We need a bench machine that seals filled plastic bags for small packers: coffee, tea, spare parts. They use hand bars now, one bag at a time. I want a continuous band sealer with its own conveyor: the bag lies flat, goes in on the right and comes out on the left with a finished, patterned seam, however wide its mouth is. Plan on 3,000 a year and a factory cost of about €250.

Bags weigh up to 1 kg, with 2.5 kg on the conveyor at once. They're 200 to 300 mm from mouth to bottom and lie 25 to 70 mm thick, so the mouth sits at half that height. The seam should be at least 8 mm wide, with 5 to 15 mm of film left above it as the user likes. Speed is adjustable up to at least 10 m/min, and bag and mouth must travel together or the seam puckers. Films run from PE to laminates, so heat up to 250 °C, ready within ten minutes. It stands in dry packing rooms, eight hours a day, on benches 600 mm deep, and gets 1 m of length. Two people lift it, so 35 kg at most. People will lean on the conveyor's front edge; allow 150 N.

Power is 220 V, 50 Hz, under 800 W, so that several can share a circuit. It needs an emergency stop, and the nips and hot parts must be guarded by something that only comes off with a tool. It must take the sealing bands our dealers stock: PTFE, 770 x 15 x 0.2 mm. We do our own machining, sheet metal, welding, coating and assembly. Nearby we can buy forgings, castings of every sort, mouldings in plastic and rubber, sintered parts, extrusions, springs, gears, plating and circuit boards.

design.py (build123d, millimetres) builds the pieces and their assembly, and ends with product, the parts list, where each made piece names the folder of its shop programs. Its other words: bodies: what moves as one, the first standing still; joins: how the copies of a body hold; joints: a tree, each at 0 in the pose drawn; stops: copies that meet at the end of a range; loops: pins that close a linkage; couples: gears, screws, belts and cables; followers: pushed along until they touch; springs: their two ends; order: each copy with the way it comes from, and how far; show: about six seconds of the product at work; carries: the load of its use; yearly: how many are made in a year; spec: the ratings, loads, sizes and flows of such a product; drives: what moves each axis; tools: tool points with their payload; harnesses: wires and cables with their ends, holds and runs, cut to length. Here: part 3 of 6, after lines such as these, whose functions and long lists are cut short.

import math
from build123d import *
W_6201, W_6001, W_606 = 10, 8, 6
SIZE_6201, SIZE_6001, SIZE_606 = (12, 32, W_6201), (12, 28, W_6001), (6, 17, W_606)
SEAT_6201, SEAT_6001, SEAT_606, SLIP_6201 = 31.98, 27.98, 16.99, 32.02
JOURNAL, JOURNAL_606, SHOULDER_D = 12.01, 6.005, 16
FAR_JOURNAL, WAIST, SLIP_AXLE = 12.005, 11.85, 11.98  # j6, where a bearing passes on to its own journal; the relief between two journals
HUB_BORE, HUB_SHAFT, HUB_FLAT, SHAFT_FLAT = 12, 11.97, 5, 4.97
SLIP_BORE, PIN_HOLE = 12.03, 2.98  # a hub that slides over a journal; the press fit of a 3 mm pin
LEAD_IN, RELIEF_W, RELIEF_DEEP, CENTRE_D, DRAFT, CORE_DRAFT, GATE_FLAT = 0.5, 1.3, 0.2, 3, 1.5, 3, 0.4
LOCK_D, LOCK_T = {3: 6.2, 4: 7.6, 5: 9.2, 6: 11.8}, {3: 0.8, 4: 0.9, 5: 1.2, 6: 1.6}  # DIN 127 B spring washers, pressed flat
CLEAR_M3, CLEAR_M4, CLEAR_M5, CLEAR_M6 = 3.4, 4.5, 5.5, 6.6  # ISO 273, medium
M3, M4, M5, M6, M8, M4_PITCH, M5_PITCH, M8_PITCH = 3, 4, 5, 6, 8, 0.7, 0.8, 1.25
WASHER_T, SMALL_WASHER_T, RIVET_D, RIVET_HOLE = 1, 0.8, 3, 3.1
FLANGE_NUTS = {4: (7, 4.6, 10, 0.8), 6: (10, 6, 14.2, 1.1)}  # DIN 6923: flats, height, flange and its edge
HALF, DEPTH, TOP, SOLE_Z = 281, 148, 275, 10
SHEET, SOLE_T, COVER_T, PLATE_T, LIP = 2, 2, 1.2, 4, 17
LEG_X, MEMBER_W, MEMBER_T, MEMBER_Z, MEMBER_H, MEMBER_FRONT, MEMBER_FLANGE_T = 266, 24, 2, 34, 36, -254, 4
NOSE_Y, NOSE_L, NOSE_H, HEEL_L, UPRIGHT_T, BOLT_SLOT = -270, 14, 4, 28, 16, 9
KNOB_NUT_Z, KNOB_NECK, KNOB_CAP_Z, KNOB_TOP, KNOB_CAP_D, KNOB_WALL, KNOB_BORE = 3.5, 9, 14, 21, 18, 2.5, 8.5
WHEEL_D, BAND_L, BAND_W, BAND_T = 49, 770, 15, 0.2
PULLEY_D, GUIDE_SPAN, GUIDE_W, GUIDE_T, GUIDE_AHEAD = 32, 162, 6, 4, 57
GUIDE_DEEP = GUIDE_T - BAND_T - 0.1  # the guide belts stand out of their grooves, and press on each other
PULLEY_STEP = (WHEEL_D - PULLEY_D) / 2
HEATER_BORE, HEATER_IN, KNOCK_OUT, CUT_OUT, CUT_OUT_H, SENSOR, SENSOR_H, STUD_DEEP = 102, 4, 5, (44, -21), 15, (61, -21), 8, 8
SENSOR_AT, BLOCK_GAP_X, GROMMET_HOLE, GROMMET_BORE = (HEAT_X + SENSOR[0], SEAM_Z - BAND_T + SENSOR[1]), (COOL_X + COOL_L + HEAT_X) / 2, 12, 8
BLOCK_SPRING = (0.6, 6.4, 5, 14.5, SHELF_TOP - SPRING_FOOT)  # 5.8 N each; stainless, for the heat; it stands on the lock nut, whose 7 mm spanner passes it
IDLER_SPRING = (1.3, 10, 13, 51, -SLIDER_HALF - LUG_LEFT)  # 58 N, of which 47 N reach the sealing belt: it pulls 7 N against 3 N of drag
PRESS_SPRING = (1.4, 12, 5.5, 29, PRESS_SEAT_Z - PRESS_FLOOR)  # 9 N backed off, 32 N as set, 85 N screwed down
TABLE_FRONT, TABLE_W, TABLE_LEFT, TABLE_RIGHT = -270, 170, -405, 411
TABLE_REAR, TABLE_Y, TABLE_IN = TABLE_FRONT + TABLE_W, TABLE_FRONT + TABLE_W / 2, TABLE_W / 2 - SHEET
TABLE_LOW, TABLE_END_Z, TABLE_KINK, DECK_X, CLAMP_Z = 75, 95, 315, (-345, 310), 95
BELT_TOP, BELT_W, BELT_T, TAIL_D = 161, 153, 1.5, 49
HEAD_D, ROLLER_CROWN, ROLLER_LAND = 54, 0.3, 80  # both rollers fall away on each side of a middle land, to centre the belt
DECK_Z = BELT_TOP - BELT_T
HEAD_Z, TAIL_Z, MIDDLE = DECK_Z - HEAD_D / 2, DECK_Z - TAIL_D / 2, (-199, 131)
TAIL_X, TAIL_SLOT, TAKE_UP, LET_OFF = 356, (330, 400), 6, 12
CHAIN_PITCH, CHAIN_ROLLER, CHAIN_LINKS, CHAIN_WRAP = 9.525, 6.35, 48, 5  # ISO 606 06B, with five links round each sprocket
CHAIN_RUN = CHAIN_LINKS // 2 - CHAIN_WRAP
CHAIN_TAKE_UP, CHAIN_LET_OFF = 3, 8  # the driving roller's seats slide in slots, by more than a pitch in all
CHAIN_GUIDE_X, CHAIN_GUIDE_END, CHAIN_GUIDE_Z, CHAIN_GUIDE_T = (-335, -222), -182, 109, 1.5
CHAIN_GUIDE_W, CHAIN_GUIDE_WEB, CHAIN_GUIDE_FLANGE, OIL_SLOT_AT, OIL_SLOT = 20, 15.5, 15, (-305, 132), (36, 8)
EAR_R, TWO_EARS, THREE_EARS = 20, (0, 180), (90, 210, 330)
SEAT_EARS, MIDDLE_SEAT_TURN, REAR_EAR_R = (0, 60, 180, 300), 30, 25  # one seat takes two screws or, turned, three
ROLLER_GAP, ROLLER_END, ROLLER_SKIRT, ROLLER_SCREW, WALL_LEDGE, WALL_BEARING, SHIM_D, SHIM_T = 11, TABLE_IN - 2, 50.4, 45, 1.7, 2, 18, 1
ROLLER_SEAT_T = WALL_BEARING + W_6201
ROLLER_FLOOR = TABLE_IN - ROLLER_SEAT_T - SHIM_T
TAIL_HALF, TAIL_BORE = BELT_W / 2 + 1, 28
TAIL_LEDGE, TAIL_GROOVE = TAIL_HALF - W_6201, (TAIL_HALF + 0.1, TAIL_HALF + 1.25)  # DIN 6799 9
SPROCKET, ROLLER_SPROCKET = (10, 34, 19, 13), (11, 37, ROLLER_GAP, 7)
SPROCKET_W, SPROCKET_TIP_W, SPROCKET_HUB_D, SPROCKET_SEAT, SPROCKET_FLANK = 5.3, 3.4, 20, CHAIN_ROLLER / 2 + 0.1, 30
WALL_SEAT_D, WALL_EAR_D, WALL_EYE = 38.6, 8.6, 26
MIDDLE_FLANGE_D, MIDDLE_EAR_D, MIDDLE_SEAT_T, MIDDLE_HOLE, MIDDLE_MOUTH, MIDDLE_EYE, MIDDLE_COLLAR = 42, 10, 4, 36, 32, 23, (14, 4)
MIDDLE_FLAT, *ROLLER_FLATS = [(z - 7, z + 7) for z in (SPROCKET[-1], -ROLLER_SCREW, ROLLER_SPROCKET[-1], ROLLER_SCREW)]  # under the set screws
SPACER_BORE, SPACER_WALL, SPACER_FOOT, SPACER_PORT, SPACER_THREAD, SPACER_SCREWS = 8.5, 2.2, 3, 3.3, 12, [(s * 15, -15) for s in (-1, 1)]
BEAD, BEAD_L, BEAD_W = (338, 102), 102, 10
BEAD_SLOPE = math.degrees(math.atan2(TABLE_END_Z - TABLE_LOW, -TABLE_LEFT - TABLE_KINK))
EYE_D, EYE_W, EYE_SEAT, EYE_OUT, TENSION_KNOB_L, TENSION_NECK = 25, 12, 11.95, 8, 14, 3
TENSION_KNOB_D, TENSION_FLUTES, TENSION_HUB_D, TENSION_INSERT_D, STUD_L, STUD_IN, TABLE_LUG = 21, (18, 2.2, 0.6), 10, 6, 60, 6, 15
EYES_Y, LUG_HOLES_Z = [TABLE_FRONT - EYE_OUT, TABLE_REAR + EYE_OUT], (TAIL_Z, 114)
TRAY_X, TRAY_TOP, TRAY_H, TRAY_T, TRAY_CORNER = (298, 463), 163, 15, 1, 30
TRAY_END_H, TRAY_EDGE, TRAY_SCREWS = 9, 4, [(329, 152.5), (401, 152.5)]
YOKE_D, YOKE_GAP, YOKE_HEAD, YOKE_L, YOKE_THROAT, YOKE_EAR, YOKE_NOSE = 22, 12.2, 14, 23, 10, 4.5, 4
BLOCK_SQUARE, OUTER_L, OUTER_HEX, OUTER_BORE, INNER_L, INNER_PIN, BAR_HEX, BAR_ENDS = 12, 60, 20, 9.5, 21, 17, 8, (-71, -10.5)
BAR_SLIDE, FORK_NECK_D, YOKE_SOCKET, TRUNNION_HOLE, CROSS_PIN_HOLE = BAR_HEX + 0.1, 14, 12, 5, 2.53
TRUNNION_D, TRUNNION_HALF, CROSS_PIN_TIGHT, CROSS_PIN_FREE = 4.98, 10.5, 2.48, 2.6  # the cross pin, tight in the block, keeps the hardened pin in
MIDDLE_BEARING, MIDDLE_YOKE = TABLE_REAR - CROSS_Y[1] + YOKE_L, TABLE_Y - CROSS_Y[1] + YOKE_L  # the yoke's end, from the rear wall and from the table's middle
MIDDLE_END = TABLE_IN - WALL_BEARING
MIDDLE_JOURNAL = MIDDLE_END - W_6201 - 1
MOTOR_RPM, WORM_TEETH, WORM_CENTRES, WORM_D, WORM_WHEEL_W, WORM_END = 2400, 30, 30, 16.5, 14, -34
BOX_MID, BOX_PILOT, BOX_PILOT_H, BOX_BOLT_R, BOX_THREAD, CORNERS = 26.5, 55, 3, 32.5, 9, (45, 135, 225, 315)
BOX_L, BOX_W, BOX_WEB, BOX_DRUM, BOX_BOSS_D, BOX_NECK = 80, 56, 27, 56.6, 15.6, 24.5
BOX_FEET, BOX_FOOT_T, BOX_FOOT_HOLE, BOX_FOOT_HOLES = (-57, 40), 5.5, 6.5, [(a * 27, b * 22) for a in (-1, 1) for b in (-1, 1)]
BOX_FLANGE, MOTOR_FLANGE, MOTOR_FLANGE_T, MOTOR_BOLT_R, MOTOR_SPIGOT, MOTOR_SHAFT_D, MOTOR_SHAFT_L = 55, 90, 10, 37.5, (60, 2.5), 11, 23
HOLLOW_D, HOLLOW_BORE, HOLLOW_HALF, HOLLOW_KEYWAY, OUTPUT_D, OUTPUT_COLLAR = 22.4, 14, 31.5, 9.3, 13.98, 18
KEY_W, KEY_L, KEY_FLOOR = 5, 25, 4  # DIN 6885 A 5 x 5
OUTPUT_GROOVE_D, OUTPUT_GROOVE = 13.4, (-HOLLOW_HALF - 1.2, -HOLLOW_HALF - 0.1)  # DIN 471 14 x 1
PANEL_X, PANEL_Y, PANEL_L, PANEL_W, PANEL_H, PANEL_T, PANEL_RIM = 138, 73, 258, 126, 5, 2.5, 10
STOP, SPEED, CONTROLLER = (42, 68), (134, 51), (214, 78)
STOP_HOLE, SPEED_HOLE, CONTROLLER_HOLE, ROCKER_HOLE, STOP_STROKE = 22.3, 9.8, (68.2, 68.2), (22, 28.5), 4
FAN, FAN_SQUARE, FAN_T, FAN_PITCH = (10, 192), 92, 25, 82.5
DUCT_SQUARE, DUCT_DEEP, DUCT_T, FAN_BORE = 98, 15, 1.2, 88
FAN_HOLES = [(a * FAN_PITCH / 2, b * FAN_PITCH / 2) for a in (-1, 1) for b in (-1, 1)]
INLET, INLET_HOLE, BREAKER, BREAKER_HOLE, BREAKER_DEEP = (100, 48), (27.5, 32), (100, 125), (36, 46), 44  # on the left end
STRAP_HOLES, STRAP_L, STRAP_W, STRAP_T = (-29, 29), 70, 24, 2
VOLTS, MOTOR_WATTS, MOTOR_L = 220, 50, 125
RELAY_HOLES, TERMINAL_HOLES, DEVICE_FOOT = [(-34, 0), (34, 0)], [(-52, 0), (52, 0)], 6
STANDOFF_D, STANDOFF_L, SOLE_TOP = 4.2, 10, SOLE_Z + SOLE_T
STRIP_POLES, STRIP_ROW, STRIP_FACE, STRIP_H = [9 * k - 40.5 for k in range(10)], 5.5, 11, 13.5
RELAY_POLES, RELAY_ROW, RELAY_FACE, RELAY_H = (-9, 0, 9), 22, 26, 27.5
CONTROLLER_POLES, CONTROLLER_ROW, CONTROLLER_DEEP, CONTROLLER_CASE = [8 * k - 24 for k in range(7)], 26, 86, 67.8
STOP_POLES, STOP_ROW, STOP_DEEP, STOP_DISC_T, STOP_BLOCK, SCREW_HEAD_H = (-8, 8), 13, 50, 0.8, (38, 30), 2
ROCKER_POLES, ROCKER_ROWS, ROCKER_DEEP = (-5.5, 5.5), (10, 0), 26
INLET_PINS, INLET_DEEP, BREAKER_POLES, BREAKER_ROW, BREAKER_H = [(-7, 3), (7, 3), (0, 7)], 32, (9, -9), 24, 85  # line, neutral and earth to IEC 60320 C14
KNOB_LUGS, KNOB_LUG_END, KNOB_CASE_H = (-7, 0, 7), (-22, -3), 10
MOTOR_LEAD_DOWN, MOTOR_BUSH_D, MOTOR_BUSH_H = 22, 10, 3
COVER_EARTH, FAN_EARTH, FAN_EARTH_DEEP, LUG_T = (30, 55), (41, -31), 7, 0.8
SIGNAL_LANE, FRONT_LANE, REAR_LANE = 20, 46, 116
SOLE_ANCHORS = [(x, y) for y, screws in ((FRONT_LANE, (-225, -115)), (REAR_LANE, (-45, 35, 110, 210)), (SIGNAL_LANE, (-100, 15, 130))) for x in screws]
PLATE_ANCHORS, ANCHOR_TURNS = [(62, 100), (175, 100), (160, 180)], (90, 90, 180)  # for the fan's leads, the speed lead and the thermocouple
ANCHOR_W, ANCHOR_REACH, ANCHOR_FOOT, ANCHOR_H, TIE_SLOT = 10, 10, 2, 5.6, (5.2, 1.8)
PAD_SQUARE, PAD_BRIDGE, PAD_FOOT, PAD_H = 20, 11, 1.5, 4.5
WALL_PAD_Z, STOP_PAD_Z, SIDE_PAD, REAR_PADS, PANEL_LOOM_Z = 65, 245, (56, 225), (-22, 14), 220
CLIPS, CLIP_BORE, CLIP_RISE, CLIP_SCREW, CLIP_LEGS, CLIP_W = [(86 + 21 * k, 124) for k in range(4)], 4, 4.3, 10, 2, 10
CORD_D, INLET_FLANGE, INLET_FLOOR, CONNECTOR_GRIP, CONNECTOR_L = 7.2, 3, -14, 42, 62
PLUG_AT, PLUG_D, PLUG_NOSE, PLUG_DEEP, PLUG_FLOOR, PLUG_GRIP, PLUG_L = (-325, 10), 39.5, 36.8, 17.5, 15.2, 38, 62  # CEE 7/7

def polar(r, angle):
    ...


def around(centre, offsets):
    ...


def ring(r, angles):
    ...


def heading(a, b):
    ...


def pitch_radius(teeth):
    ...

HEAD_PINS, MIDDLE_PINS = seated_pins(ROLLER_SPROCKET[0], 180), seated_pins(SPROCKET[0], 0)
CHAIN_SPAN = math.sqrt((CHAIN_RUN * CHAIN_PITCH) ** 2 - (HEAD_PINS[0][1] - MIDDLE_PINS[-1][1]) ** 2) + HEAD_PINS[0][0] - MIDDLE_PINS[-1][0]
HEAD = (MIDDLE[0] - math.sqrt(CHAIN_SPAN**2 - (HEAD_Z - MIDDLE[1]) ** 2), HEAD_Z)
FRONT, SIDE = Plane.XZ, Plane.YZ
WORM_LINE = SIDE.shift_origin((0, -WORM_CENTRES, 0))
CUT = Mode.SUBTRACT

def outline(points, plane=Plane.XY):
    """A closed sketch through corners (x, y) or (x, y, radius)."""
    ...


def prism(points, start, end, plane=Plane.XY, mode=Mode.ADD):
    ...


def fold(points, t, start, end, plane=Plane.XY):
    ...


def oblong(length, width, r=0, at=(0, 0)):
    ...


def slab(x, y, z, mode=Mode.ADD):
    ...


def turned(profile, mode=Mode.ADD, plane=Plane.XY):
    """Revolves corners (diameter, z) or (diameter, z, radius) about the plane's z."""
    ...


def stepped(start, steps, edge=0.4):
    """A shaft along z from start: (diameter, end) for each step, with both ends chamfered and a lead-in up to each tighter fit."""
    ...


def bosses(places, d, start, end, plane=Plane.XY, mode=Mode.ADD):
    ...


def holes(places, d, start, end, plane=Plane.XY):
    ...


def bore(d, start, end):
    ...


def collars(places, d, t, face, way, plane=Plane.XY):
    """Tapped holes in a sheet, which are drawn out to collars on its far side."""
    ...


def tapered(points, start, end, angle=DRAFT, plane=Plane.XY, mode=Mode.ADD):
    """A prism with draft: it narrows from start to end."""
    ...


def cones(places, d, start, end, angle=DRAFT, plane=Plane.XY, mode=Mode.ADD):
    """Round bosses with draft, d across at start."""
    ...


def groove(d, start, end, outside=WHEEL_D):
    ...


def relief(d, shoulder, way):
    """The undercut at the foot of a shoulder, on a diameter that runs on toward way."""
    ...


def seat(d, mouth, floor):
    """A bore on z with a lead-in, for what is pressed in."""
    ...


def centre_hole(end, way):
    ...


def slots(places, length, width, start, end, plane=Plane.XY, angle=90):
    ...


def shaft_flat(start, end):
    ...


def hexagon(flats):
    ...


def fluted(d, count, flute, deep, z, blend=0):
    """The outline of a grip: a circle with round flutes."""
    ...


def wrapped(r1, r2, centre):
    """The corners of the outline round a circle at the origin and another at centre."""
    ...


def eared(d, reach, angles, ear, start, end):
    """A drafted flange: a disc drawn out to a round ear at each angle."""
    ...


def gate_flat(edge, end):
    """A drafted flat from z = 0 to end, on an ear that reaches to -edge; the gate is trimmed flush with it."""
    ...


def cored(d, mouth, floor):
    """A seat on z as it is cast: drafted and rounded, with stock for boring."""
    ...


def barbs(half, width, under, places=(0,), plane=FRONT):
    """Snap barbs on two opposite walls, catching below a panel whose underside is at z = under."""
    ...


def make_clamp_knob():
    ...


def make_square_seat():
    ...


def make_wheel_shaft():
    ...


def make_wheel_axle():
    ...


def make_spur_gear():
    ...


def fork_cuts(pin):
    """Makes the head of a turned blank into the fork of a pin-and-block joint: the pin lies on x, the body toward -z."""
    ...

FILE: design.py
def make_coupling_block():
    with BuildPart() as part:
        prism(oblong(BLOCK_SQUARE, BLOCK_SQUARE, 2), -4, 4)
        holes([(0, 0)], TRUNNION_HOLE, -6, 6, SIDE)
        holes([(0, 0)], CROSS_PIN_TIGHT, -6, 6, FRONT)
    return part.part


def make_coupling_pin():
    with BuildPart() as part:
        stepped(-TRUNNION_HALF, [(TRUNNION_D, TRUNNION_HALF)])
        holes([(0, 0)], CROSS_PIN_FREE, -3, 3, FRONT)
    return part.part


def coupling_outer_blank():
    stepped(-OUTER_L, [(FORK_NECK_D, -YOKE_HEAD), (YOKE_D, YOKE_EAR)])
    turned([(0, -OUTER_L), (BAR_HEX, -OUTER_L), (BAR_HEX, OUTER_HEX - OUTER_L - 0.45), (OUTER_BORE, OUTER_HEX - OUTER_L), (OUTER_BORE, YOKE_EAR), (0, YOKE_EAR)], CUT)


def make_coupling_outer():
    with BuildPart() as part:
        coupling_outer_blank()
        prism(hexagon(BAR_SLIDE), -OUTER_L, OUTER_HEX - OUTER_L, mode=CUT)
        fork_cuts(CROSS_PIN_HOLE)
    return part.part


def coupling_inner_blank():
    stepped(-INNER_L, [(FORK_NECK_D, -YOKE_HEAD), (YOKE_D, YOKE_EAR)])


def make_coupling_inner():
    with BuildPart() as part:
        coupling_inner_blank()
        prism(hexagon(BAR_SLIDE), -INNER_L, 0, mode=CUT)
        fork_cuts(CROSS_PIN_HOLE)
        holes([(0, -INNER_PIN)], PIN_HOLE, -8, 8, FRONT)
    return part.part


def make_coupling_bar():
    with BuildPart() as part:
        prism(hexagon(BAR_HEX), *BAR_ENDS)
        holes([(0, -INNER_PIN)], PIN_HOLE, -8, 8, FRONT)
    return part.part


def coupling_yoke_blank():
    stepped(-YOKE_L, [(17, 1 - YOKE_L), (YOKE_D, YOKE_EAR)])
    bore(SLIP_BORE, -YOKE_L, YOKE_EAR)


def make_coupling_yoke():
    with BuildPart() as part:
        coupling_yoke_blank()
        fork_cuts(TRUNNION_HOLE)
        holes([(0, YOKE_SOCKET / 2 - YOKE_L)], PIN_HOLE, -11, 11, SIDE)
    return part.part

# ---------------------------------------------------------------- conveyor


def make_table():
    half, bend = TABLE_W / 2, 2 * SHEET
    edge, end = DECK_Z - bend, TABLE_RIGHT - bend
    wall = [(TABLE_LEFT, TABLE_END_Z, 3), (-TABLE_KINK, TABLE_LOW, 20), (TABLE_KINK, TABLE_LOW, 20), (end, TABLE_END_Z)]
    wall += [(end, edge + SHEET, 2), (DECK_X[1] + 10, edge + SHEET), (DECK_X[1] + 10, edge), (TABLE_LEFT, edge, 20)]  # higher under the tray
    with BuildPart() as part:
        fold([(half, edge - 5), (half, DECK_Z), (-half, DECK_Z), (-half, edge - 5)], SHEET, *DECK_X, SIDE)
        for s in (-1, 1):
            prism(wall, s * TABLE_IN, s * half, FRONT)
            fold([(end - 5, s * TABLE_IN), (TABLE_RIGHT, s * TABLE_IN), (TABLE_RIGHT, s * (half + TABLE_LUG))][::s], SHEET, TABLE_END_Z + 2, TAIL_Z + 7)
            for face, mode in ((half, Mode.ADD), (TABLE_IN, CUT)):  # a pressed bead along each tapered end
                for way in (-1, 1):
                    with BuildSketch(FRONT.offset(s * face), mode=Mode.PRIVATE) as bead:
                        with Locations((way * BEAD[0], BEAD[1])):
                            SlotOverall(BEAD_L, BEAD_W, rotation=way * BEAD_SLOPE)
                    extrude(bead.sketch, s * SHEET, taper=45, mode=mode)
            collars(TRAY_SCREWS, M3, SHEET, s * half, -s, FRONT)
        holes([(s * (half + EYE_OUT), z) for s in (-1, 1) for z in LUG_HOLES_Z], CLEAR_M5, end, TABLE_RIGHT, SIDE)
        head_slots = around((HEAD[0] + (CHAIN_LET_OFF - CHAIN_TAKE_UP) / 2, HEAD_Z), ring(EAR_R, TWO_EARS))
        slots(head_slots, CHAIN_TAKE_UP + CHAIN_LET_OFF + CLEAR_M4, CLEAR_M4, -half, half, FRONT, 0)
        slots([OIL_SLOT_AT], *OIL_SLOT, -half, 0, FRONT)  # both strands of the chain are seen and oiled through it
        holes(around(MIDDLE, ring(EAR_R, THREE_EARS)), CLEAR_M4, 0, half, FRONT)
        holes([MIDDLE], MIDDLE_HOLE, -half, 0, FRONT)  # the middle shaft goes in here with its sprocket and bearings
        collars(around(MIDDLE, ring(REAR_EAR_R, TWO_EARS)), M4, SHEET, -half, 1, FRONT)
        holes([(s * LEG_X, CLAMP_Z) for s in (-1, 1)], BOLT_SLOT, -half, half, FRONT)
        holes([p for s in (-1, 1) for p in around((s * LEG_X, CLAMP_Z), SPACER_SCREWS)], CLEAR_M4, -half, 0, FRONT)
        slots([(sum(TAIL_SLOT) / 2, TAIL_Z)], TAIL_SLOT[1] - TAIL_SLOT[0], HUB_BORE + 0.2, -half, half, FRONT, 0)
    return part.part


def make_chain_guide():  # hung under the deck, it keeps a slack chain and its oil off the belt
    (left, right), t, half, web = CHAIN_GUIDE_X, CHAIN_GUIDE_T, CHAIN_GUIDE_W / 2, -CHAIN_GUIDE_WEB
    floor, roof = CHAIN_GUIDE_Z, DECK_Z - SHEET - t
    with BuildPart() as part:
        fold([(web - CHAIN_GUIDE_FLANGE, roof), (web, roof), (web, floor), (half, floor)], t, left, right, SIDE)
        prism([(right, -half), (CHAIN_GUIDE_END, -half, 5), (CHAIN_GUIDE_END, half, 5), (right, half)], floor, floor + t)
    return part.part


def tray_form(inset, left, depth, mode):
    x, y, r = TRAY_X[1] - inset, TABLE_W / 2 + TRAY_T - inset, TRAY_CORNER - inset
    with BuildPart(mode=Mode.PRIVATE) as pan:
        prism([(left, -y), (x, -y, r), (x, y, r), (left, y)], -depth, -inset)
        fillet(pan.edges().group_by(Axis.Z)[-1].sort_by(Axis.X)[1:], TRAY_EDGE - inset)
    add(pan.part, mode=mode)


def make_infeed_tray():
    (left, right), half = TRAY_X, TABLE_W / 2 + TRAY_T
    with BuildPart() as part:
        tray_form(0, left, TRAY_H, Mode.ADD)
        tray_form(TRAY_T, left, TRAY_H, CUT)
        prism([(left, 1), (left, -TRAY_H, 12), (TABLE_RIGHT, -TRAY_H, 40), (right, -TRAY_END_H), (right, 1)], -half, half, FRONT, Mode.INTERSECT)
        holes([(x, z - TRAY_TOP) for x, z in TRAY_SCREWS], CLEAR_M3, -half, half, FRONT)
    return part.part


def roller_seat_casting():
    with BuildSketch() as plan:
        Circle(WALL_SEAT_D / 2)
        with Locations(*ring(EAR_R, SEAT_EARS)):
            Circle(WALL_EAR_D / 2)
        fillet([v for v in plan.vertices() if abs(Vector(v).length - WALL_SEAT_D / 2) < 0.001], 3)
    extrude(plan.sketch, ROLLER_SEAT_T, taper=DRAFT)
    gate_flat(EAR_R + WALL_EAR_D / 2, ROLLER_SEAT_T)
    cored(SLIP_6201, ROLLER_SEAT_T, WALL_LEDGE)
    cones([(0, 0)], WALL_EYE, WALL_LEDGE, 0, CORE_DRAFT, mode=CUT)


def make_roller_seat():  # a cup on the inside of the table's wall, into which a 6201 slides with its shaft
    with BuildPart() as part:
        roller_seat_casting()
        seat(SLIP_6201, ROLLER_SEAT_T, WALL_LEDGE)
        holes(ring(EAR_R, SEAT_EARS), M4, 0, ROLLER_SEAT_T)
    return part.part


def middle_rear_seat_casting():
    floor, back, pilot = MIDDLE_BEARING + W_6001, -MIDDLE_SEAT_T, MIDDLE_HOLE - 0.2
    eared(MIDDLE_FLANGE_D, REAR_EAR_R, TWO_EARS, MIDDLE_EAR_D, 0, back)
    gate_flat(REAR_EAR_R + MIDDLE_EAR_D / 2, back)
    cones([(0, 0)], pilot, 0, floor + 2)
    turned([(pilot, 0), (pilot + 0.1, -0.8, 0.6), (pilot + 3.2, -0.8, 0.6), (pilot + 3.6, 0)], CUT)  # a relief round the pilot
    turned([(0, back), (MIDDLE_MOUTH, back), (29.2, MIDDLE_BEARING - LEAD_IN), (27, MIDDLE_BEARING + 0.8), (0, MIDDLE_BEARING + 0.8)], CUT)
    cored(SEAT_6001, MIDDLE_BEARING, floor)
    cones([(0, 0)], MIDDLE_EYE, floor, floor + 2, CORE_DRAFT, mode=CUT)


def make_middle_rear_seat():  # its flange lies outside the rear wall, with its screws clear of the belt's edge
    with BuildPart() as part:
        middle_rear_seat_casting()
        bore(SEAT_6001, 0, MIDDLE_BEARING + W_6001)
        holes(ring(REAR_EAR_R, TWO_EARS), CLEAR_M4, -MIDDLE_SEAT_T, 0)
    return part.part


def make_roller_shaft():
    half = TABLE_IN - 1
    with BuildPart() as part:
        stepped(-half, [(JOURNAL, half)])
        for flat in ROLLER_FLATS:
            shaft_flat(*flat)
        centre_hole(half, -1)
    return part.part


def crowned(d, end):
    """The corners of a roller's face, from its land out to one end."""
    side, way = d - 2 * ROLLER_CROWN, math.copysign(1, end)
    return [(d, way * ROLLER_LAND / 2), (side, end - way * LEAD_IN), (side - 2 * LEAD_IN, end), (0, end)]


def make_roller_half():  # the chain runs between the two halves, and their skirts carry the belt's edges over the bearing seats
    with BuildPart() as part:
        turned([(0, ROLLER_GAP), (HEAD_D - 2 * LEAD_IN, ROLLER_GAP), (HEAD_D, ROLLER_GAP + LEAD_IN), *crowned(HEAD_D, ROLLER_END)])
        bore(ROLLER_SKIRT, ROLLER_FLOOR, ROLLER_END)
        bore(SLIP_BORE, ROLLER_GAP, ROLLER_FLOOR)
        holes([(0, ROLLER_SCREW)], M6, 0, HEAD_D, SIDE)
    return part.part


def make_middle_shaft():  # the rear bearing lies between the collar and the yoke, and the front one floats
    (collar, wide), shoulder = MIDDLE_COLLAR, MIDDLE_YOKE + W_6001
    rear = [(HUB_SHAFT, MIDDLE_YOKE), (JOURNAL, shoulder), (collar, shoulder + wide)]
    with BuildPart() as part:
        stepped(MIDDLE_YOKE - YOKE_SOCKET, rear + [(HUB_SHAFT, MIDDLE_JOURNAL), (JOURNAL, MIDDLE_END)])
        relief(JOURNAL, shoulder, -1)
        shaft_flat(*MIDDLE_FLAT)
        holes([(0, MIDDLE_YOKE - YOKE_SOCKET / 2)], PIN_HOLE, -7, 7, SIDE)
        centre_hole(MIDDLE_END, -1)
    return part.part


def sprocket_blank(d, end):
    half, tip, hub = SPROCKET_W / 2, SPROCKET_TIP_W / 2, SPROCKET_HUB_D
    rim = [(0, -half), (d - 4, -half), (d, -tip), (d, tip), (d - 4, half)]
    turned(rim + [(hub, half), (hub, end - LEAD_IN), (hub - 2 * LEAD_IN, end), (0, end)])
    bore(SLIP_BORE, -half, end)


def sprocket_body(teeth, d, end, screw):  # ISO 606 06B, a tooth on -x
    sprocket_blank(d, end)
    for k in range(teeth):
        way = 180 + 360 * (k + 0.5) / teeth
        apex = polar(pitch_radius(teeth) - SPROCKET_SEAT / math.sin(math.radians(SPROCKET_FLANK)), way)
        prism([(*apex, SPROCKET_SEAT), *around(apex, ring(12, (way - SPROCKET_FLANK, way + SPROCKET_FLANK)))], -3, 3, mode=CUT)
    holes([(0, screw)], M4, 0, SPROCKET_HUB_D / 2, SIDE)


def make_sprocket():
    with BuildPart() as part:
        sprocket_body(*SPROCKET)
    return part.part


def make_roller_sprocket():
    with BuildPart() as part:
        sprocket_body(*ROLLER_SPROCKET)
    return part.part


def make_tail_roller():
    with BuildPart() as part:
        turned(crowned(TAIL_D, -TAIL_HALF)[::-1] + crowned(TAIL_D, TAIL_HALF))
        bore(TAIL_BORE, -TAIL_HALF, TAIL_HALF)
        for s in (-1, 1):  # bearings 6201
            seat(SEAT_6201, s * TAIL_HALF, s * TAIL_LEDGE)
    return part.part


def make_tail_shaft():  # it stands still, and slides through its bearings by hand
    half = TABLE_W / 2 + EYE_OUT + EYE_W / 2
    with BuildPart() as part:
        stepped(-half, [(EYE_SEAT, -TABLE_IN), (SLIP_AXLE, TABLE_IN), (EYE_SEAT, half)], 0.8)
        for s in (-1, 1):
            groove(9, *[s * z for z in TAIL_GROOVE])
            centre_hole(s * half, -s)
    return part.part


def make_tension_eye():
    with BuildPart() as part:
        stepped(-EYE_W / 2, [(EYE_D, EYE_W / 2)], 0.8)
        bore(HUB_BORE, -EYE_W, EYE_W)
        holes([(0, 0)], M5, 0, EYE_D, SIDE)
        holes([(0, 0)], M4, -EYE_D, 0, FRONT)
    return part.part


def make_tension_knob():
    hollow, hub, floor = TENSION_KNOB_D - 2 * KNOB_WALL, TENSION_HUB_D, TENSION_KNOB_L - 2.2
    with BuildPart() as part:
        extrude(fluted(TENSION_KNOB_D, *TENSION_FLUTES, TENSION_NECK), TENSION_KNOB_L - TENSION_NECK)
        draft(part.faces().filter_by(GeomType.CYLINDER), Plane.XY.offset(TENSION_NECK), 1)
        turned([(0, TENSION_NECK), (hollow, TENSION_NECK), (hollow - 0.4, floor, 0.6), (hub + 0.2, floor, 0.6), (hub, TENSION_NECK + 1), (0, TENSION_NECK + 1)], CUT)  # cored
        turned([(0, 0), (hub - 0.15, 0), (hub, TENSION_NECK + 1), (0, TENSION_NECK + 1)])
        bore(TENSION_INSERT_D, 0, TENSION_KNOB_L)
    return part.part


def spacer_section():
    """An extrusion: a sleeve for the height bolt, a web, and a foot with a screw port at each edge."""
    (reach, level), boss = SPACER_SCREWS[-1], SPACER_PORT / 2 + SPACER_WALL
    with BuildSketch() as section:
        Circle(SPACER_BORE / 2 + SPACER_WALL)
        with Locations((0, level - boss)):
            Rectangle(SPACER_WALL, boss - level, align=(Align.CENTER, Align.MIN))
            Rectangle(2 * reach, SPACER_FOOT, align=(Align.CENTER, Align.MIN))
        with Locations(*SPACER_SCREWS):
            Circle(boss)
        fillet([v for v in section.vertices() if abs(v.X) < reach - 1 and v.Y < -1], 1.5)
        Circle(SPACER_BORE / 2, mode=CUT)
        with Locations(*SPACER_SCREWS):
            Circle(SPACER_PORT / 2, mode=CUT)
            Polygon((0, 0), *ring(2 * boss, (60, 120)), align=None, mode=CUT)
        fillet([v for v in section.vertices() if abs(v.X) > reach - boss and v.Y > level + 1], 0.4)
    return section.sketch


def make_table_spacer():  # a bulkhead that carries the front wall: the height bolt is its tie, and its foot bears on the upright through the rear wall
    section = spacer_section()
    with BuildPart() as part:
        extrude(section, TABLE_IN, both=True)
        holes(SPACER_SCREWS, M4, -TABLE_IN, SPACER_THREAD - TABLE_IN)
    return part.part


# ---------------------------------------------------------------- bought parts


def shank(d, length):
    tip = {3: 0.35, 4: 0.5, 5: 0.6, 6: 0.6, 8: 0.6}.get(d, 0.35)
    turned([(0, 0), (0, -length), (d - 2 * tip, -length), (d, tip - length), (d, 0)])


def make_pan_screw(d, length):  # ISO 7045
    head, high = {2.9: (5.6, 2.4), 3: (5.6, 2.4), 4: (8, 3.1), 5: (9.5, 3.7)}[d]
    with BuildPart() as part:
        shank(d, length)
        turned([(0, 0), (head, 0), (head, high, 0.55 * high), (0, high)])
        for plane in (FRONT, SIDE):
            prism([(-0.55 * d, high), (-0.15 * d, 0.4 * high), (0.15 * d, 0.4 * high), (0.55 * d, high)], -0.11 * d, 0.11 * d, plane, CUT)
    return part.part


def make_cap_screw(d, length):  # ISO 4762
    head, key = {4: (7, 3), 6: (10, 5)}[d]
    with BuildPart() as part:
        shank(d, length)
        turned([(0, 0), (head, 0), (head, 0.9 * d), (0.9 * head, d), (0, d)])
        prism(hexagon(key), 0.45 * d, d, mode=CUT)
    return part.part


def make_set_screw(d, length):  # ISO 4026
    with BuildPart() as part:
        shank(d, length)
        prism(hexagon(d / 2), -d / 2, 0, mode=CUT)
    return part.part


def make_hex_bolt(d, length):  # ISO 4017
    flats, high = {6: (10, 4), 8: (13, 5.3)}[d]
    with BuildPart() as part:
        shank(d, length)
        prism(hexagon(flats), 0, high)
    return part.part


def make_carriage_bolt(length):  # DIN 603 M8
    with BuildPart() as part:
        shank(8, length)
        turned([(0, 0), (20, 0), (20, 0.8), (10, 4.5, 10), (0, 4.5)])
        prism(oblong(8, 8, 0.5), -5, 0)
    return part.part


def make_threaded_rod(d, length):
    with BuildPart() as part:
        shank(d, length)
    return part.part


def make_nut(d, flats, high):
    with BuildPart() as part:
        prism(hexagon(flats), 0, high)
        turned([(d, 0), (flats, 0), (1.16 * flats, 0.06 * flats), (1.16 * flats, high - 0.06 * flats), (flats, high), (d, high)], Mode.INTERSECT)
    return part.part


def make_flange_nut(d):  # its teeth are left off
    flats, high, flange, edge = FLANGE_NUTS[d]
    nut = make_nut(d, flats, high)
    with BuildPart() as part:
        add(nut)
        turned([(d, 0), (flange, 0), (flange, edge), (d, 2.5 * edge)])
    return part.part


def make_knurled_nut():  # DIN 467 M4
    with BuildPart() as part:
        extrude(fluted(16, 30, 1, 0.3, 0.5), 3.5)
        bosses([(0, 0)], 8, 0, 0.5)
        bore(M4, 0, 4)
    return part.part


def make_ring(inside, outside, high):
    """Washers, inserts, standoffs and seals."""
    with BuildPart() as part:
        turned([(inside, 0), (outside, 0), (outside, high), (inside, high)])
    return part.part


def make_lock_washer(d):  # DIN 127 B
    with BuildPart() as part:
        bosses([(0, 0)], LOCK_D[d], 0, LOCK_T[d])
        bore(d + 0.1, 0, LOCK_T[d])
        slab((0, LOCK_D[d]), (-0.2, 0.2), (0, LOCK_T[d]), CUT)
    return part.part


def make_spring(wire, outside, _coils, _free, fitted):  # the coils are drawn as the sleeve that they fill
    return make_ring(outside - 2 * wire, outside, fitted)


def make_block_spring():
    return make_spring(*BLOCK_SPRING)


def make_idler_spring():
    return make_spring(*IDLER_SPRING)


def make_pressure_spring():
    return make_spring(*PRESS_SPRING)


def make_pin(d, length):
    with BuildPart() as part:
        stepped(0, [(d, length)], 0.2)
    return part.part


def make_rivet(d, grip):
    head, high = 1.75 * d, 0.6 * d
    with BuildPart() as part:
        with BuildSketch(Plane.XZ):
            with BuildLine():
                Polyline((head / 2, 0), (d / 2, 0), (d / 2, -grip), (head / 2, -grip))
                TangentArc((0, high), (head / 2, 0), tangent=(1, 0))
                TangentArc((0, -grip - high), (head / 2, -grip), tangent=(1, 0))
                Line((0, high), (0, -grip - high))
            make_face()
        revolve(axis=Axis.Z)
    return part.part


def make_e_clip(groove, outside, thick):  # DIN 6799
    with BuildPart() as part:
        turned([(groove, 0), (outside, 0), (outside, thick), (groove, thick)])
        slab((0, outside), (-0.42 * groove, 0.42 * groove), (0, thick), CUT)
    return part.part


def make_bore_circlip():  # DIN 472 32 x 1.2
    with BuildPart() as part:
        turned([(28.5, 0), (33.7, 0), (33.7, 1.2), (28.5, 1.2)])
        slab((-3, 3), (0, 20), (0, 1.2), CUT)
        bosses(ring(13.6, (70, 110)), 5, 0, 1.2)
        holes(ring(13.6, (70, 110)), 2.5, 0, 1.2)
    return part.part


def make_shaft_circlip():  # DIN 471 14 x 1
    with BuildPart() as part:
        bosses([(0, 0.4)], 16.8, 0, 1)
        bosses(ring(8.5, (247, 293)), 3.5, 0, 1)
        bore(OUTPUT_GROOVE_D, 0, 1)
        slab((-1.65, 1.65), (-12, 0), (0, 1), CUT)
        holes(ring(8.5, (247, 293)), 1.7, 0, 1)
    return part.part


def make_inner_ring(d, outside, width):
    race = d + 0.32 * (outside - d)
    with BuildPart() as part:
        turned([(d, 0, 0.45), (race, 0), (race, width), (d, width, 0.45)])
    return part.part


def make_outer_ring(d, outside, width):  # in one with its balls and seals
    inside, race = d + 0.32 * (outside - d) + 0.1, outside - 0.3 * (outside - d)
    with BuildPart() as part:
        turned([(inside, 0.3), (race, 0.3), (race, 0), (outside, 0, 0.45), (outside, width, 0.45), (race, width), (race, width - 0.3), (inside, width - 0.3)])
    return part.part


def make_flat_belt(d, span, width, thick):
    with BuildPart() as part:
        with BuildSketch():
            with Locations((span / 2, 0)):
                SlotCenterToCenter(span, d + 2 * thick)
                SlotCenterToCenter(span, d, mode=CUT)
        extrude(amount=width / 2, both=True)
    return part.part


def make_conveyor_belt():
    tail = (TAIL_X - HEAD[0], TAIL_Z - HEAD_Z)
    with BuildPart() as part:
        for thick, mode in ((BELT_T, Mode.ADD), (0, CUT)):
            prism(wrapped(HEAD_D / 2 + thick, TAIL_D / 2 + thick, tail), -BELT_W / 2, BELT_W / 2, mode=mode)
    return part.part


def make_guide_belt():  # 428 round its middle when free; the wheels stretch it by 3%
    big, small, centre, cogs = WHEEL_D / 2 - GUIDE_DEEP, PULLEY_D / 2 - GUIDE_DEEP, (-GUIDE_SPAN, PULLEY_STEP), 86
    inside = outline(wrapped(big, small, centre))
    with BuildPart() as part:
        with BuildSketch():
            add(outline(wrapped(big + GUIDE_T, small + GUIDE_T, centre)))
            add(inside, mode=CUT)
            with Locations(*[inside.wire() @ (k / cogs) for k in range(cogs)]):
                Circle(1.5, mode=CUT)
        extrude(amount=GUIDE_W / 2, both=True)
    return part.part


def make_chain():  # ISO 606 06B
    far = around((CHAIN_SPAN, 0), MIDDLE_PINS)
    strand = lambda a, b: around(a, [polar(k * CHAIN_PITCH, heading(a, b)) for k in range(1, CHAIN_RUN)])
    pins = HEAD_PINS + strand(HEAD_PINS[-1], far[0]) + far + strand(far[-1], HEAD_PINS[0])
    links = [Location(((a[0] + b[0]) / 2, (a[1] + b[1]) / 2), heading(a, b)) for a, b in zip(pins, pins[1:] + pins[:1])]
    with BuildPart() as part:
        for first, face, thick in ((0, 2.86, 1.4), (1, 4.32, 1.05)):
            with BuildSketch(Plane.XY.offset(face), Plane.XY.offset(-face - thick)):
                with Locations(*links[first::2]):
                    SlotCenterToCenter(CHAIN_PITCH, 8.2)
            extrude(amount=thick)
        bosses(pins, CHAIN_ROLLER, -2.86, 2.86)
        bosses(pins, 3.28, -6.75, 6.75)
    return part.part


def make_gearbox_case():  # its bearings and seals are left off
    half, back, bolts = BOX_L / 2, BOX_FLANGE - MOTOR_FLANGE_T, ring(BOX_BOLT_R, CORNERS)
    with BuildPart() as part:
        slab((-half, half), BOX_FEET, (-BOX_WEB / 2, BOX_WEB / 2))
        for y, way in zip(BOX_FEET, (1, -1)):
            slab((-half, half), (y, y + way * BOX_FOOT_T), (-BOX_W / 2, BOX_W / 2))
            holes(BOX_FOOT_HOLES, BOX_FOOT_HOLE, -y, -y - way * BOX_FOOT_T, FRONT)
        bosses([(0, 0)], BOX_DRUM, -BOX_MID, BOX_MID)
        bosses(bolts, BOX_BOSS_D, -BOX_MID, BOX_MID)
        bosses([(0, 0)], BOX_PILOT, -BOX_MID - BOX_PILOT_H, BOX_MID + BOX_PILOT_H)
        turned([(0, half), (BOX_NECK, half), (BOX_NECK, back), (MOTOR_FLANGE, back), (MOTOR_FLANGE, BOX_FLANGE), (0, BOX_FLANGE)], plane=WORM_LINE)
        for at in ring(MOTOR_BOLT_R, CORNERS):  # the heads of the motor's screws
            prism(around(at, hexagon(8)), back - 3.5, back, WORM_LINE)
        for s in (-1, 1):
            holes(bolts, M6, s * BOX_MID, s * (BOX_MID - BOX_THREAD))
        holes([(0, 0)], MOTOR_SPIGOT[0], BOX_FLANGE - 2 * MOTOR_SPIGOT[1], BOX_FLANGE, WORM_LINE)
        holes([(0, 0)], WORM_D + 0.1, WORM_END - 0.3, BOX_FLANGE, WORM_LINE)
        bore(2 * WORM_CENTRES - WORM_D + 4, -WORM_WHEEL_W / 2 - 0.1, WORM_WHEEL_W / 2 + 0.1)
        bore(HOLLOW_D + 0.1, -HOLLOW_HALF, HOLLOW_HALF)
    return part.part


def make_worm_wheel():  # throated bronze on the hollow shaft; its teeth are left off
    with BuildPart() as part:
        bosses([(0, 0)], HOLLOW_D, -HOLLOW_HALF, HOLLOW_HALF)
        bosses([(0, 0)], 2 * WORM_CENTRES - WORM_D - 0.5, -WORM_WHEEL_W / 2, WORM_WHEEL_W / 2)
        bore(HOLLOW_BORE, -HOLLOW_HALF, HOLLOW_HALF)
        slab((0, HOLLOW_KEYWAY), (-KEY_W / 2, KEY_W / 2), (-HOLLOW_HALF, HOLLOW_HALF), CUT)
    return part.part


def make_worm():  # hardened and ground, in two bearings of its own; its thread is left off
    with BuildPart() as part:
        bosses([(0, 0)], WORM_D, WORM_END, BOX_FLANGE - 6)
        bore(MOTOR_SHAFT_D, BOX_FLANGE - MOTOR_SHAFT_L - 1, BOX_FLANGE)
    return part.part


def make_key():
    with BuildPart() as part:
        with BuildSketch():
            SlotOverall(KEY_L, KEY_W)
        extrude(amount=KEY_W)
    return part.part


def make_motor_case():
    spigot, high = MOTOR_SPIGOT
    flange = [(0, high), (spigot, high), (spigot, 0), (MOTOR_FLANGE, 0), (MOTOR_FLANGE, -8), (70, -8)]
    with BuildPart() as part:
        turned(flange + [(70, -12), (68, -12), (68, -102), (70, -102), (70, -MOTOR_L, 5), (0, -MOTOR_L)])
        bosses([(0, -112)], 14, -40, 40, SIDE)  # brush caps
        bosses([(0, MOTOR_LEAD_DOWN)], MOTOR_BUSH_D, -MOTOR_L - MOTOR_BUSH_H, -MOTOR_L)  # the bush that grips its leads
        bore(MOTOR_SHAFT_D + 0.1, -20, high)
    return part.part


def make_motor_shaft():  # its key in the worm is left off
    with BuildPart() as part:
        stepped(-19.9, [(MOTOR_SHAFT_D, MOTOR_SHAFT_L)])
    return part.part


def make_fan_frame():
    with BuildPart() as part:
        prism(oblong(FAN_SQUARE, FAN_SQUARE, 5), -FAN_T, 0)
        bore(FAN_BORE, -FAN_T, 0)
        slab((-45, 45), (-2, 2), (-3, 0))
        slab((-2, 2), (-45, 45), (-3, 0))
        bosses([(0, 0)], 48, -3, 0)
        bosses([(0, 0)], 12, -20, -3)
        holes(FAN_HOLES, 4.3, -FAN_T, 0)
        holes([FAN_EARTH], M4, -FAN_T, FAN_EARTH_DEEP - FAN_T)
    return part.part


def make_fan_rotor():
    with BuildPart() as part:
        bosses([(0, 0)], 48, -24, -3.5)
        with Locations(*[Rot(0, 0, 72 * k) * Pos(30, 0, -14) * Rot(35, 0, 0) for k in range(5)]):
            Box(22, 28, 1.5)
        bore(12.1, -20.1, 0)
    return part.part


def make_thermocouple():
    with BuildPart() as part:
        shank(4, 6)
        prism(hexagon(7), 0, 4)
        bosses([(0, 0)], 3.5, 4, SENSOR_H)
    return part.part


def make_thermal_cut_out():
    with BuildPart() as part:
        shank(4, 6)
        prism(hexagon(17), 0, 3)
        turned([(0, 3), (16, 3), (16, CUT_OUT_H, 1.5), (0, CUT_OUT_H)])
    return part.part


def make_hole_plug():
    with BuildPart() as part:
        turned([(0, 3), (15, 3, 2.5), (15, 0), (9.9, 0), (9.9, -PLATE_T), (10.8, -PLATE_T), (9.5, -PLATE_T - 2.5), (8, -PLATE_T - 2.5), (8, 0), (0, 0)])
    return part.part


def make_grommet():
    rear, flange = -PLATE_T - 2, GROMMET_HOLE + 4
    with BuildPart() as part:
        turned([(GROMMET_BORE, 2, 1), (flange, 2, 1), (flange, 0), (GROMMET_HOLE, 0), (GROMMET_HOLE, -PLATE_T), (GROMMET_HOLE + 1.6, -PLATE_T), (GROMMET_HOLE - 0.5, rear), (GROMMET_BORE, rear, 1)])
    return part.part


def make_stop_body():
    with BuildPart() as part:
        turned([(0, -20), (22, -20), (22, 0), (27, 0), (27, 13, 1), (18.2, 13), (18.2, -STOP_STROKE), (0, -STOP_STROKE)])
    return part.part


def make_stop_head():
    with BuildPart() as part:
        turned([(0, 0), (18, 0), (18, 13.2 + STOP_STROKE), (28, 13.2 + STOP_STROKE), (28, 13), (40, 13, 1.5), (40, 19.5, 3.5), (0, 21)])
    return part.part


def make_stop_contacts():  # its terminals face left and right, clear of the fan
    with BuildPart() as part:
        prism(oblong(*STOP_BLOCK, 2), SCREW_HEAD_H - STOP_DEEP, -14)
        bosses([(s * STOP_ROW, y) for y in STOP_POLES for s in (-1, 1)], 7, -STOP_DEEP, SCREW_HEAD_H - STOP_DEEP)
        bore(22, -20, -14)
    return part.part


def make_rocker_housing():
    with BuildPart() as part:
        extrude(outline(oblong(31, 25, 1.5)), 2, taper=20)
        prism(oblong(28.1, 21.6), -17, 0)
        barbs(14.05, 10, -PANEL_T)
        prism(oblong(25, 19), -6, 2, mode=CUT)
        holes([(0, 0)], 2.1, -10.3, 10.3, FRONT)
        for x in ROCKER_ROWS:
            for y in ROCKER_POLES:
                slab((x - 0.4, x + 0.4), (y - 3.15, y + 3.15), (-ROCKER_DEEP, -17))
    return part.part


def make_rocker():
    with BuildPart() as part:
        prism([(-11, -2), (11, -2), (11.8, 2), (10, 9.5, 1), (0, 5, 15), (-11.5, 4, 1)], -9.3, 9.3, FRONT)
        bosses([(0, 0)], 2, -10.2, 10.2, FRONT)
    return part.part

def make_controller():
    with BuildPart() as part:
        prism(oblong(72, 72, 1.5), 0, 8)
        prism(oblong(64, 64, 1), 7.6, 8, mode=CUT)
        prism(oblong(54, 28, 1, (0, 13)), 7.3, 8, mode=CUT)  # display
        bosses([(14 * k - 21, -20) for k in range(4)], 8, 7.6, 8)  # keys
        prism(oblong(CONTROLLER_CASE, CONTROLLER_CASE), SCREW_HEAD_H - CONTROLLER_DEEP, 0)
        bosses([(x, s * CONTROLLER_ROW) for x in CONTROLLER_POLES for s in (-1, 1)], 6, -CONTROLLER_DEEP, SCREW_HEAD_H - CONTROLLER_DEEP)
        barbs(CONTROLLER_CASE / 2, 20, -PANEL_T)
    return part.part


def make_potentiometer_body():
    with BuildPart() as part:
        turned([(0, -KNOB_CASE_H), (24, -KNOB_CASE_H), (24, 0), (9.5, 0), (9.5, 9.5), (6.1, 9.5), (6.1, -5), (0, -5)])
        for x in KNOB_LUGS:
            slab((x - 1.5, x + 1.5), (KNOB_LUG_END[0], -8), (KNOB_LUG_END[1], -2.5))
    return part.part


def make_speed_knob():
    with BuildPart() as part:
        extrude(fluted(19, 14, 2.4, 0.7, 2), 19)
        turned([(0, 0), (25, 0), (25, 1), (19, 2.5), (17, 21), (15, 22), (0, 22)])
        bore(16, 0, 3.5)
        bore(10.5, 3.5, 7)
        bore(6, 7, 15.5)
    return part.part


def coupler_outline(play):  # IEC 60320 C13 and C14
    side = [(12.2 - play, play - 3), (12.2 - play, 8 - play / 2), (7 - play / 2, 13.3 - play)]
    return side + [(-x, y) for x, y in side[::-1]]


def make_inlet():
    with BuildPart() as part:
        prism(oblong(31, 36, 2), 0, INLET_FLANGE)
        prism(oblong(27.1, 31.6, 1), -22, 0)
        barbs(13.55, 10, -SHEET)
        prism(coupler_outline(0), INLET_FLOOR, INLET_FLANGE, mode=CUT)
        for x, y in INLET_PINS:
            slab((x - 1, x + 1), (y - 2, y + 2), (INLET_FLOOR, 0))
            slab((x - 0.4, x + 0.4), (y - 2.4, y + 2.4), (-INLET_DEEP, -22))
    return part.part


def bend_relief(start, end):
    bosses([(0, 0)], CORD_D + 2, start, end)
    for k in range(5):
        bosses([(0, 0)], CORD_D + 6 - 0.6 * k, *[start + (k + edge) * (end - start) / 5 for edge in (0.2, 0.8)])


def make_cord_connector():
    with BuildPart() as part:
        prism(coupler_outline(0.4), INLET_FLOOR, INLET_FLANGE + 1)
        loft([outline(oblong(*size, 4, INLET_PINS[2]), Plane.XY.offset(z)) for size, z in (((31, 23), INLET_FLANGE + 1), ((22, 16), CONNECTOR_GRIP))])
        with BuildPart(mode=Mode.PRIVATE) as sleeve:
            bend_relief(CONNECTOR_GRIP, CONNECTOR_L)
        with Locations(INLET_PINS[2]):
            add(sleeve.part)
        for x, y in INLET_PINS:
            slab((x - 0.98, x + 0.98), (y - 2, y + 2), (INLET_FLOOR, 1), CUT)
    return part.part


def make_mains_plug():
    with BuildPart() as part:
        bosses([(0, 0)], PLUG_NOSE, 0, PLUG_DEEP)
        for s in (-1, 1):  # grooves for the socket's guide ribs, channels for its earth clips
            slab((s * (PLUG_NOSE / 2 - 2.5), s * PLUG_D), (-2.7, 2.7), (0, PLUG_DEEP), CUT)
            slab((-4.5, 4.5), (s * PLUG_FLOOR, s * PLUG_D), (0, PLUG_DEEP), CUT)
        holes([(0, 10)], 5.2, 0, 16)
        bosses([(0, 0)], PLUG_D, PLUG_DEEP, PLUG_DEEP + 4)
        with BuildSketch(Plane.XY.offset(PLUG_DEEP + 4)):
            Circle(PLUG_D / 2)
        with BuildSketch(Plane.XY.offset(PLUG_GRIP)):
            RectangleRounded(22, 15, 6)
        loft()
        bend_relief(PLUG_GRIP, PLUG_L)
    return part.part


def make_plug_contacts():
    with BuildPart() as part:
        bosses(ring(9.5, (0, 180)), 4.8, -19, 0)
        fillet(part.edges().group_by(Axis.Z)[0], 1.7)
        for s in (-1, 1):
            slab((-2.5, 2.5), (s * PLUG_FLOOR, s * (PLUG_FLOOR + 0.8)), (1, PLUG_DEEP))
    return part.part


def make_breaker():
    with BuildPart() as part:
        prism(oblong(35.6, BREAKER_DEEP, 2, (0, -BREAKER_DEEP / 2)), -BREAKER_H / 2, BREAKER_H / 2, FRONT)
        prism(oblong(35.6, 45), 0, 24)
        prism(oblong(32, 8, 1, (0, 5)), 24, 30)
        for s in (-1, 1):  # wire entries and the wells of their screws
            holes([(x, -BREAKER_ROW) for x in BREAKER_POLES], 6, s * BREAKER_H / 2, s * (BREAKER_H / 2 - 1), FRONT)
            holes([(x, s * 33) for x in BREAKER_POLES], 7, -6, 0)
    return part.part


def make_loom_clip():  # its band and its lining are drawn in one
    with BuildPart() as part:
        bosses([(0, CLIP_RISE)], 2 * CLIP_RISE - 0.2, -CLIP_W / 2, CLIP_W / 2, FRONT)
        prism([(0, -CLIP_W / 2), (CLIP_SCREW + 5, -CLIP_W / 2, 4), (CLIP_SCREW + 5, CLIP_W / 2, 4), (0, CLIP_W / 2)], 0, CLIP_LEGS)
        holes([(0, CLIP_RISE)], CLIP_BORE, -CLIP_W / 2, CLIP_W / 2, FRONT)
        holes([(CLIP_SCREW, 0)], CLEAR_M4, 0, CLIP_LEGS)
    return part.part


def make_tie_anchor():  # the bundle lies along x on its bridge, above the screw's head
    half = ANCHOR_W / 2
    with BuildPart() as part:
        prism([(-half, -half, 4), (ANCHOR_REACH + half, -half, 1), (ANCHOR_REACH + half, half, 1), (-half, half, 4)], 0, ANCHOR_FOOT)
        tapered(oblong(ANCHOR_W, ANCHOR_W, 1, (ANCHOR_REACH, 0)), ANCHOR_FOOT, ANCHOR_H, 10)
        prism(oblong(*TIE_SLOT, 0, (ANCHOR_REACH, ANCHOR_FOOT + TIE_SLOT[1] / 2)), -half, half, FRONT, CUT)
        bore(CLEAR_M4, 0, ANCHOR_FOOT)
    return part.part


def make_tie_pad():
    with BuildPart() as part:
        prism(oblong(PAD_SQUARE, PAD_SQUARE, 2), 0, PAD_FOOT)
        tapered(oblong(PAD_BRIDGE, PAD_BRIDGE, 1), PAD_FOOT, PAD_H, 10)
        for plane in (FRONT, SIDE):
            prism(oblong(*TIE_SLOT, 0, (0, PAD_FOOT + TIE_SLOT[1] / 2)), -PAD_BRIDGE, PAD_BRIDGE, plane, CUT)
    return part.part


def make_relay():
    with BuildPart() as part:
        prism(oblong(78, 29, 2), 0, DEVICE_FOOT)
        prism(oblong(58, 29, 1), DEVICE_FOOT, RELAY_FACE)
        prism(oblong(28, 21.5, 1), RELAY_FACE, 62)
        bosses([(s * RELAY_ROW, y) for y in RELAY_POLES for s in (-1, 1)], 6.5, RELAY_FACE, RELAY_H)
        holes(RELAY_HOLES, CLEAR_M4, 0, DEVICE_FOOT)
    return part.part


def make_terminal_strip():
    with BuildPart() as part:
        prism(oblong(114, 22, 2), 0, DEVICE_FOOT)
        prism(oblong(92, 22), DEVICE_FOOT, 17)
        with Locations(*[(x, 0, STRIP_FACE + 3) for x in STRIP_POLES]):
            Box(7.5, 22, 6, mode=CUT)
        bosses([(x, s * STRIP_ROW) for x in STRIP_POLES for s in (-1, 1)], 6, STRIP_FACE, STRIP_H)
        holes(TERMINAL_HOLES, CLEAR_M4, 0, DEVICE_FOOT)
    return part.part


# ---------------------------------------------------------------- assembly


def fore(at, ahead=0, turn=0):
    """At (x, z), so far ahead of the plate, with the piece's z toward the operator."""
    return Pos(at[0], -ahead, at[1]) * Rot(90, 0, 0) * Rot(0, 0, turn)


def aft(at, y):
    """At (x, z) and y, with the piece's z toward the rear."""
    return fore(at, -y) * Rot(0, 180, 0)


def beside(side, x, y, z):
    """With the piece's z toward the left (-1) or the right (1), x out on that side."""
    return Plane((side * x, y, z), (0, side, 0), (side, 0, 0)).location


def radial(r, z):
    """On a hub, with the piece's z along the hub's x."""
    return Pos(r, 0, z) * Rot(0, 90, 0)


# What the ties hold on: z stands up from the face, and the bundle runs along x
ANCHORS = [Pos(*at, SOLE_TOP) for at in SOLE_ANCHORS] + [aft(at, PLATE_T) * Rot(0, 0, turn) for at, turn in zip(PLATE_ANCHORS, ANCHOR_TURNS)]
PADS = [beside(1, SHEET + BREAKER_DEEP + STRAP_T - HALF, *BREAKER), beside(-1, SHEET - HALF, REAR_LANE, WALL_PAD_Z), beside(-1, CONTROLLER_CASE / 2 - CONTROLLER[0], *SIDE_PAD)]
PADS = [*[place * Rot(0, 0, 90) for place in PADS], *[aft((CONTROLLER[0] + x, PANEL_LOOM_Z), CONTROLLER[1] + CONTROLLER_CASE / 2) for x in REAR_PADS],
        aft((STOP[0], STOP_PAD_Z), STOP[1] + STOP_BLOCK[1] / 2)]

if __name__ == "__main__":
    SIDES, FLIP = (-1, 1), Rot(180, 0, 0)
    set_m4x5, set_m4x8, set_m6x10 = (Pos(0, 0, length) * make_set_screw(d, length) for d, length in ((4, 5), (4, 8), (6, 10)))  # on their tips
    m3x6, m4x6, m4x8, m4x10, m4x25, m4x45 = (make_pan_screw(*s) for s in ((3, 6), (4, 6), (4, 8), (4, 10), (4, 25), (4, 45)))
    m5x10, m5x12, tapping = (make_pan_screw(*s) for s in ((5, 10), (5, 12), (2.9, 9.5)))
    inner_6201, outer_6201 = make_inner_ring(*SIZE_6201), make_outer_ring(*SIZE_6201)
    inner_6001, outer_6001 = make_inner_ring(*SIZE_6001), make_outer_ring(*SIZE_6001)
    lock_m3, lock_m4, lock_m5, lock_m6 = (make_lock_washer(d) for d in LOCK_D)
    nut_m8, wheel_washer, spur_gear, clamp_knob = make_nut(8, 13, 6.8), make_ring(5.3, 15, WASHER_T), make_spur_gear(), make_clamp_knob()
    flange_m4, flange_m6, stud_m4x10, e_clip_9 = make_flange_nut(4), make_flange_nut(6), make_pin(4, 10), make_e_clip(9, 18.5, 1.1)
    guide_belt, square_seat, wheel_shaft, wheel_axle = make_guide_belt(), make_square_seat(), make_wheel_shaft(), make_wheel_axle()
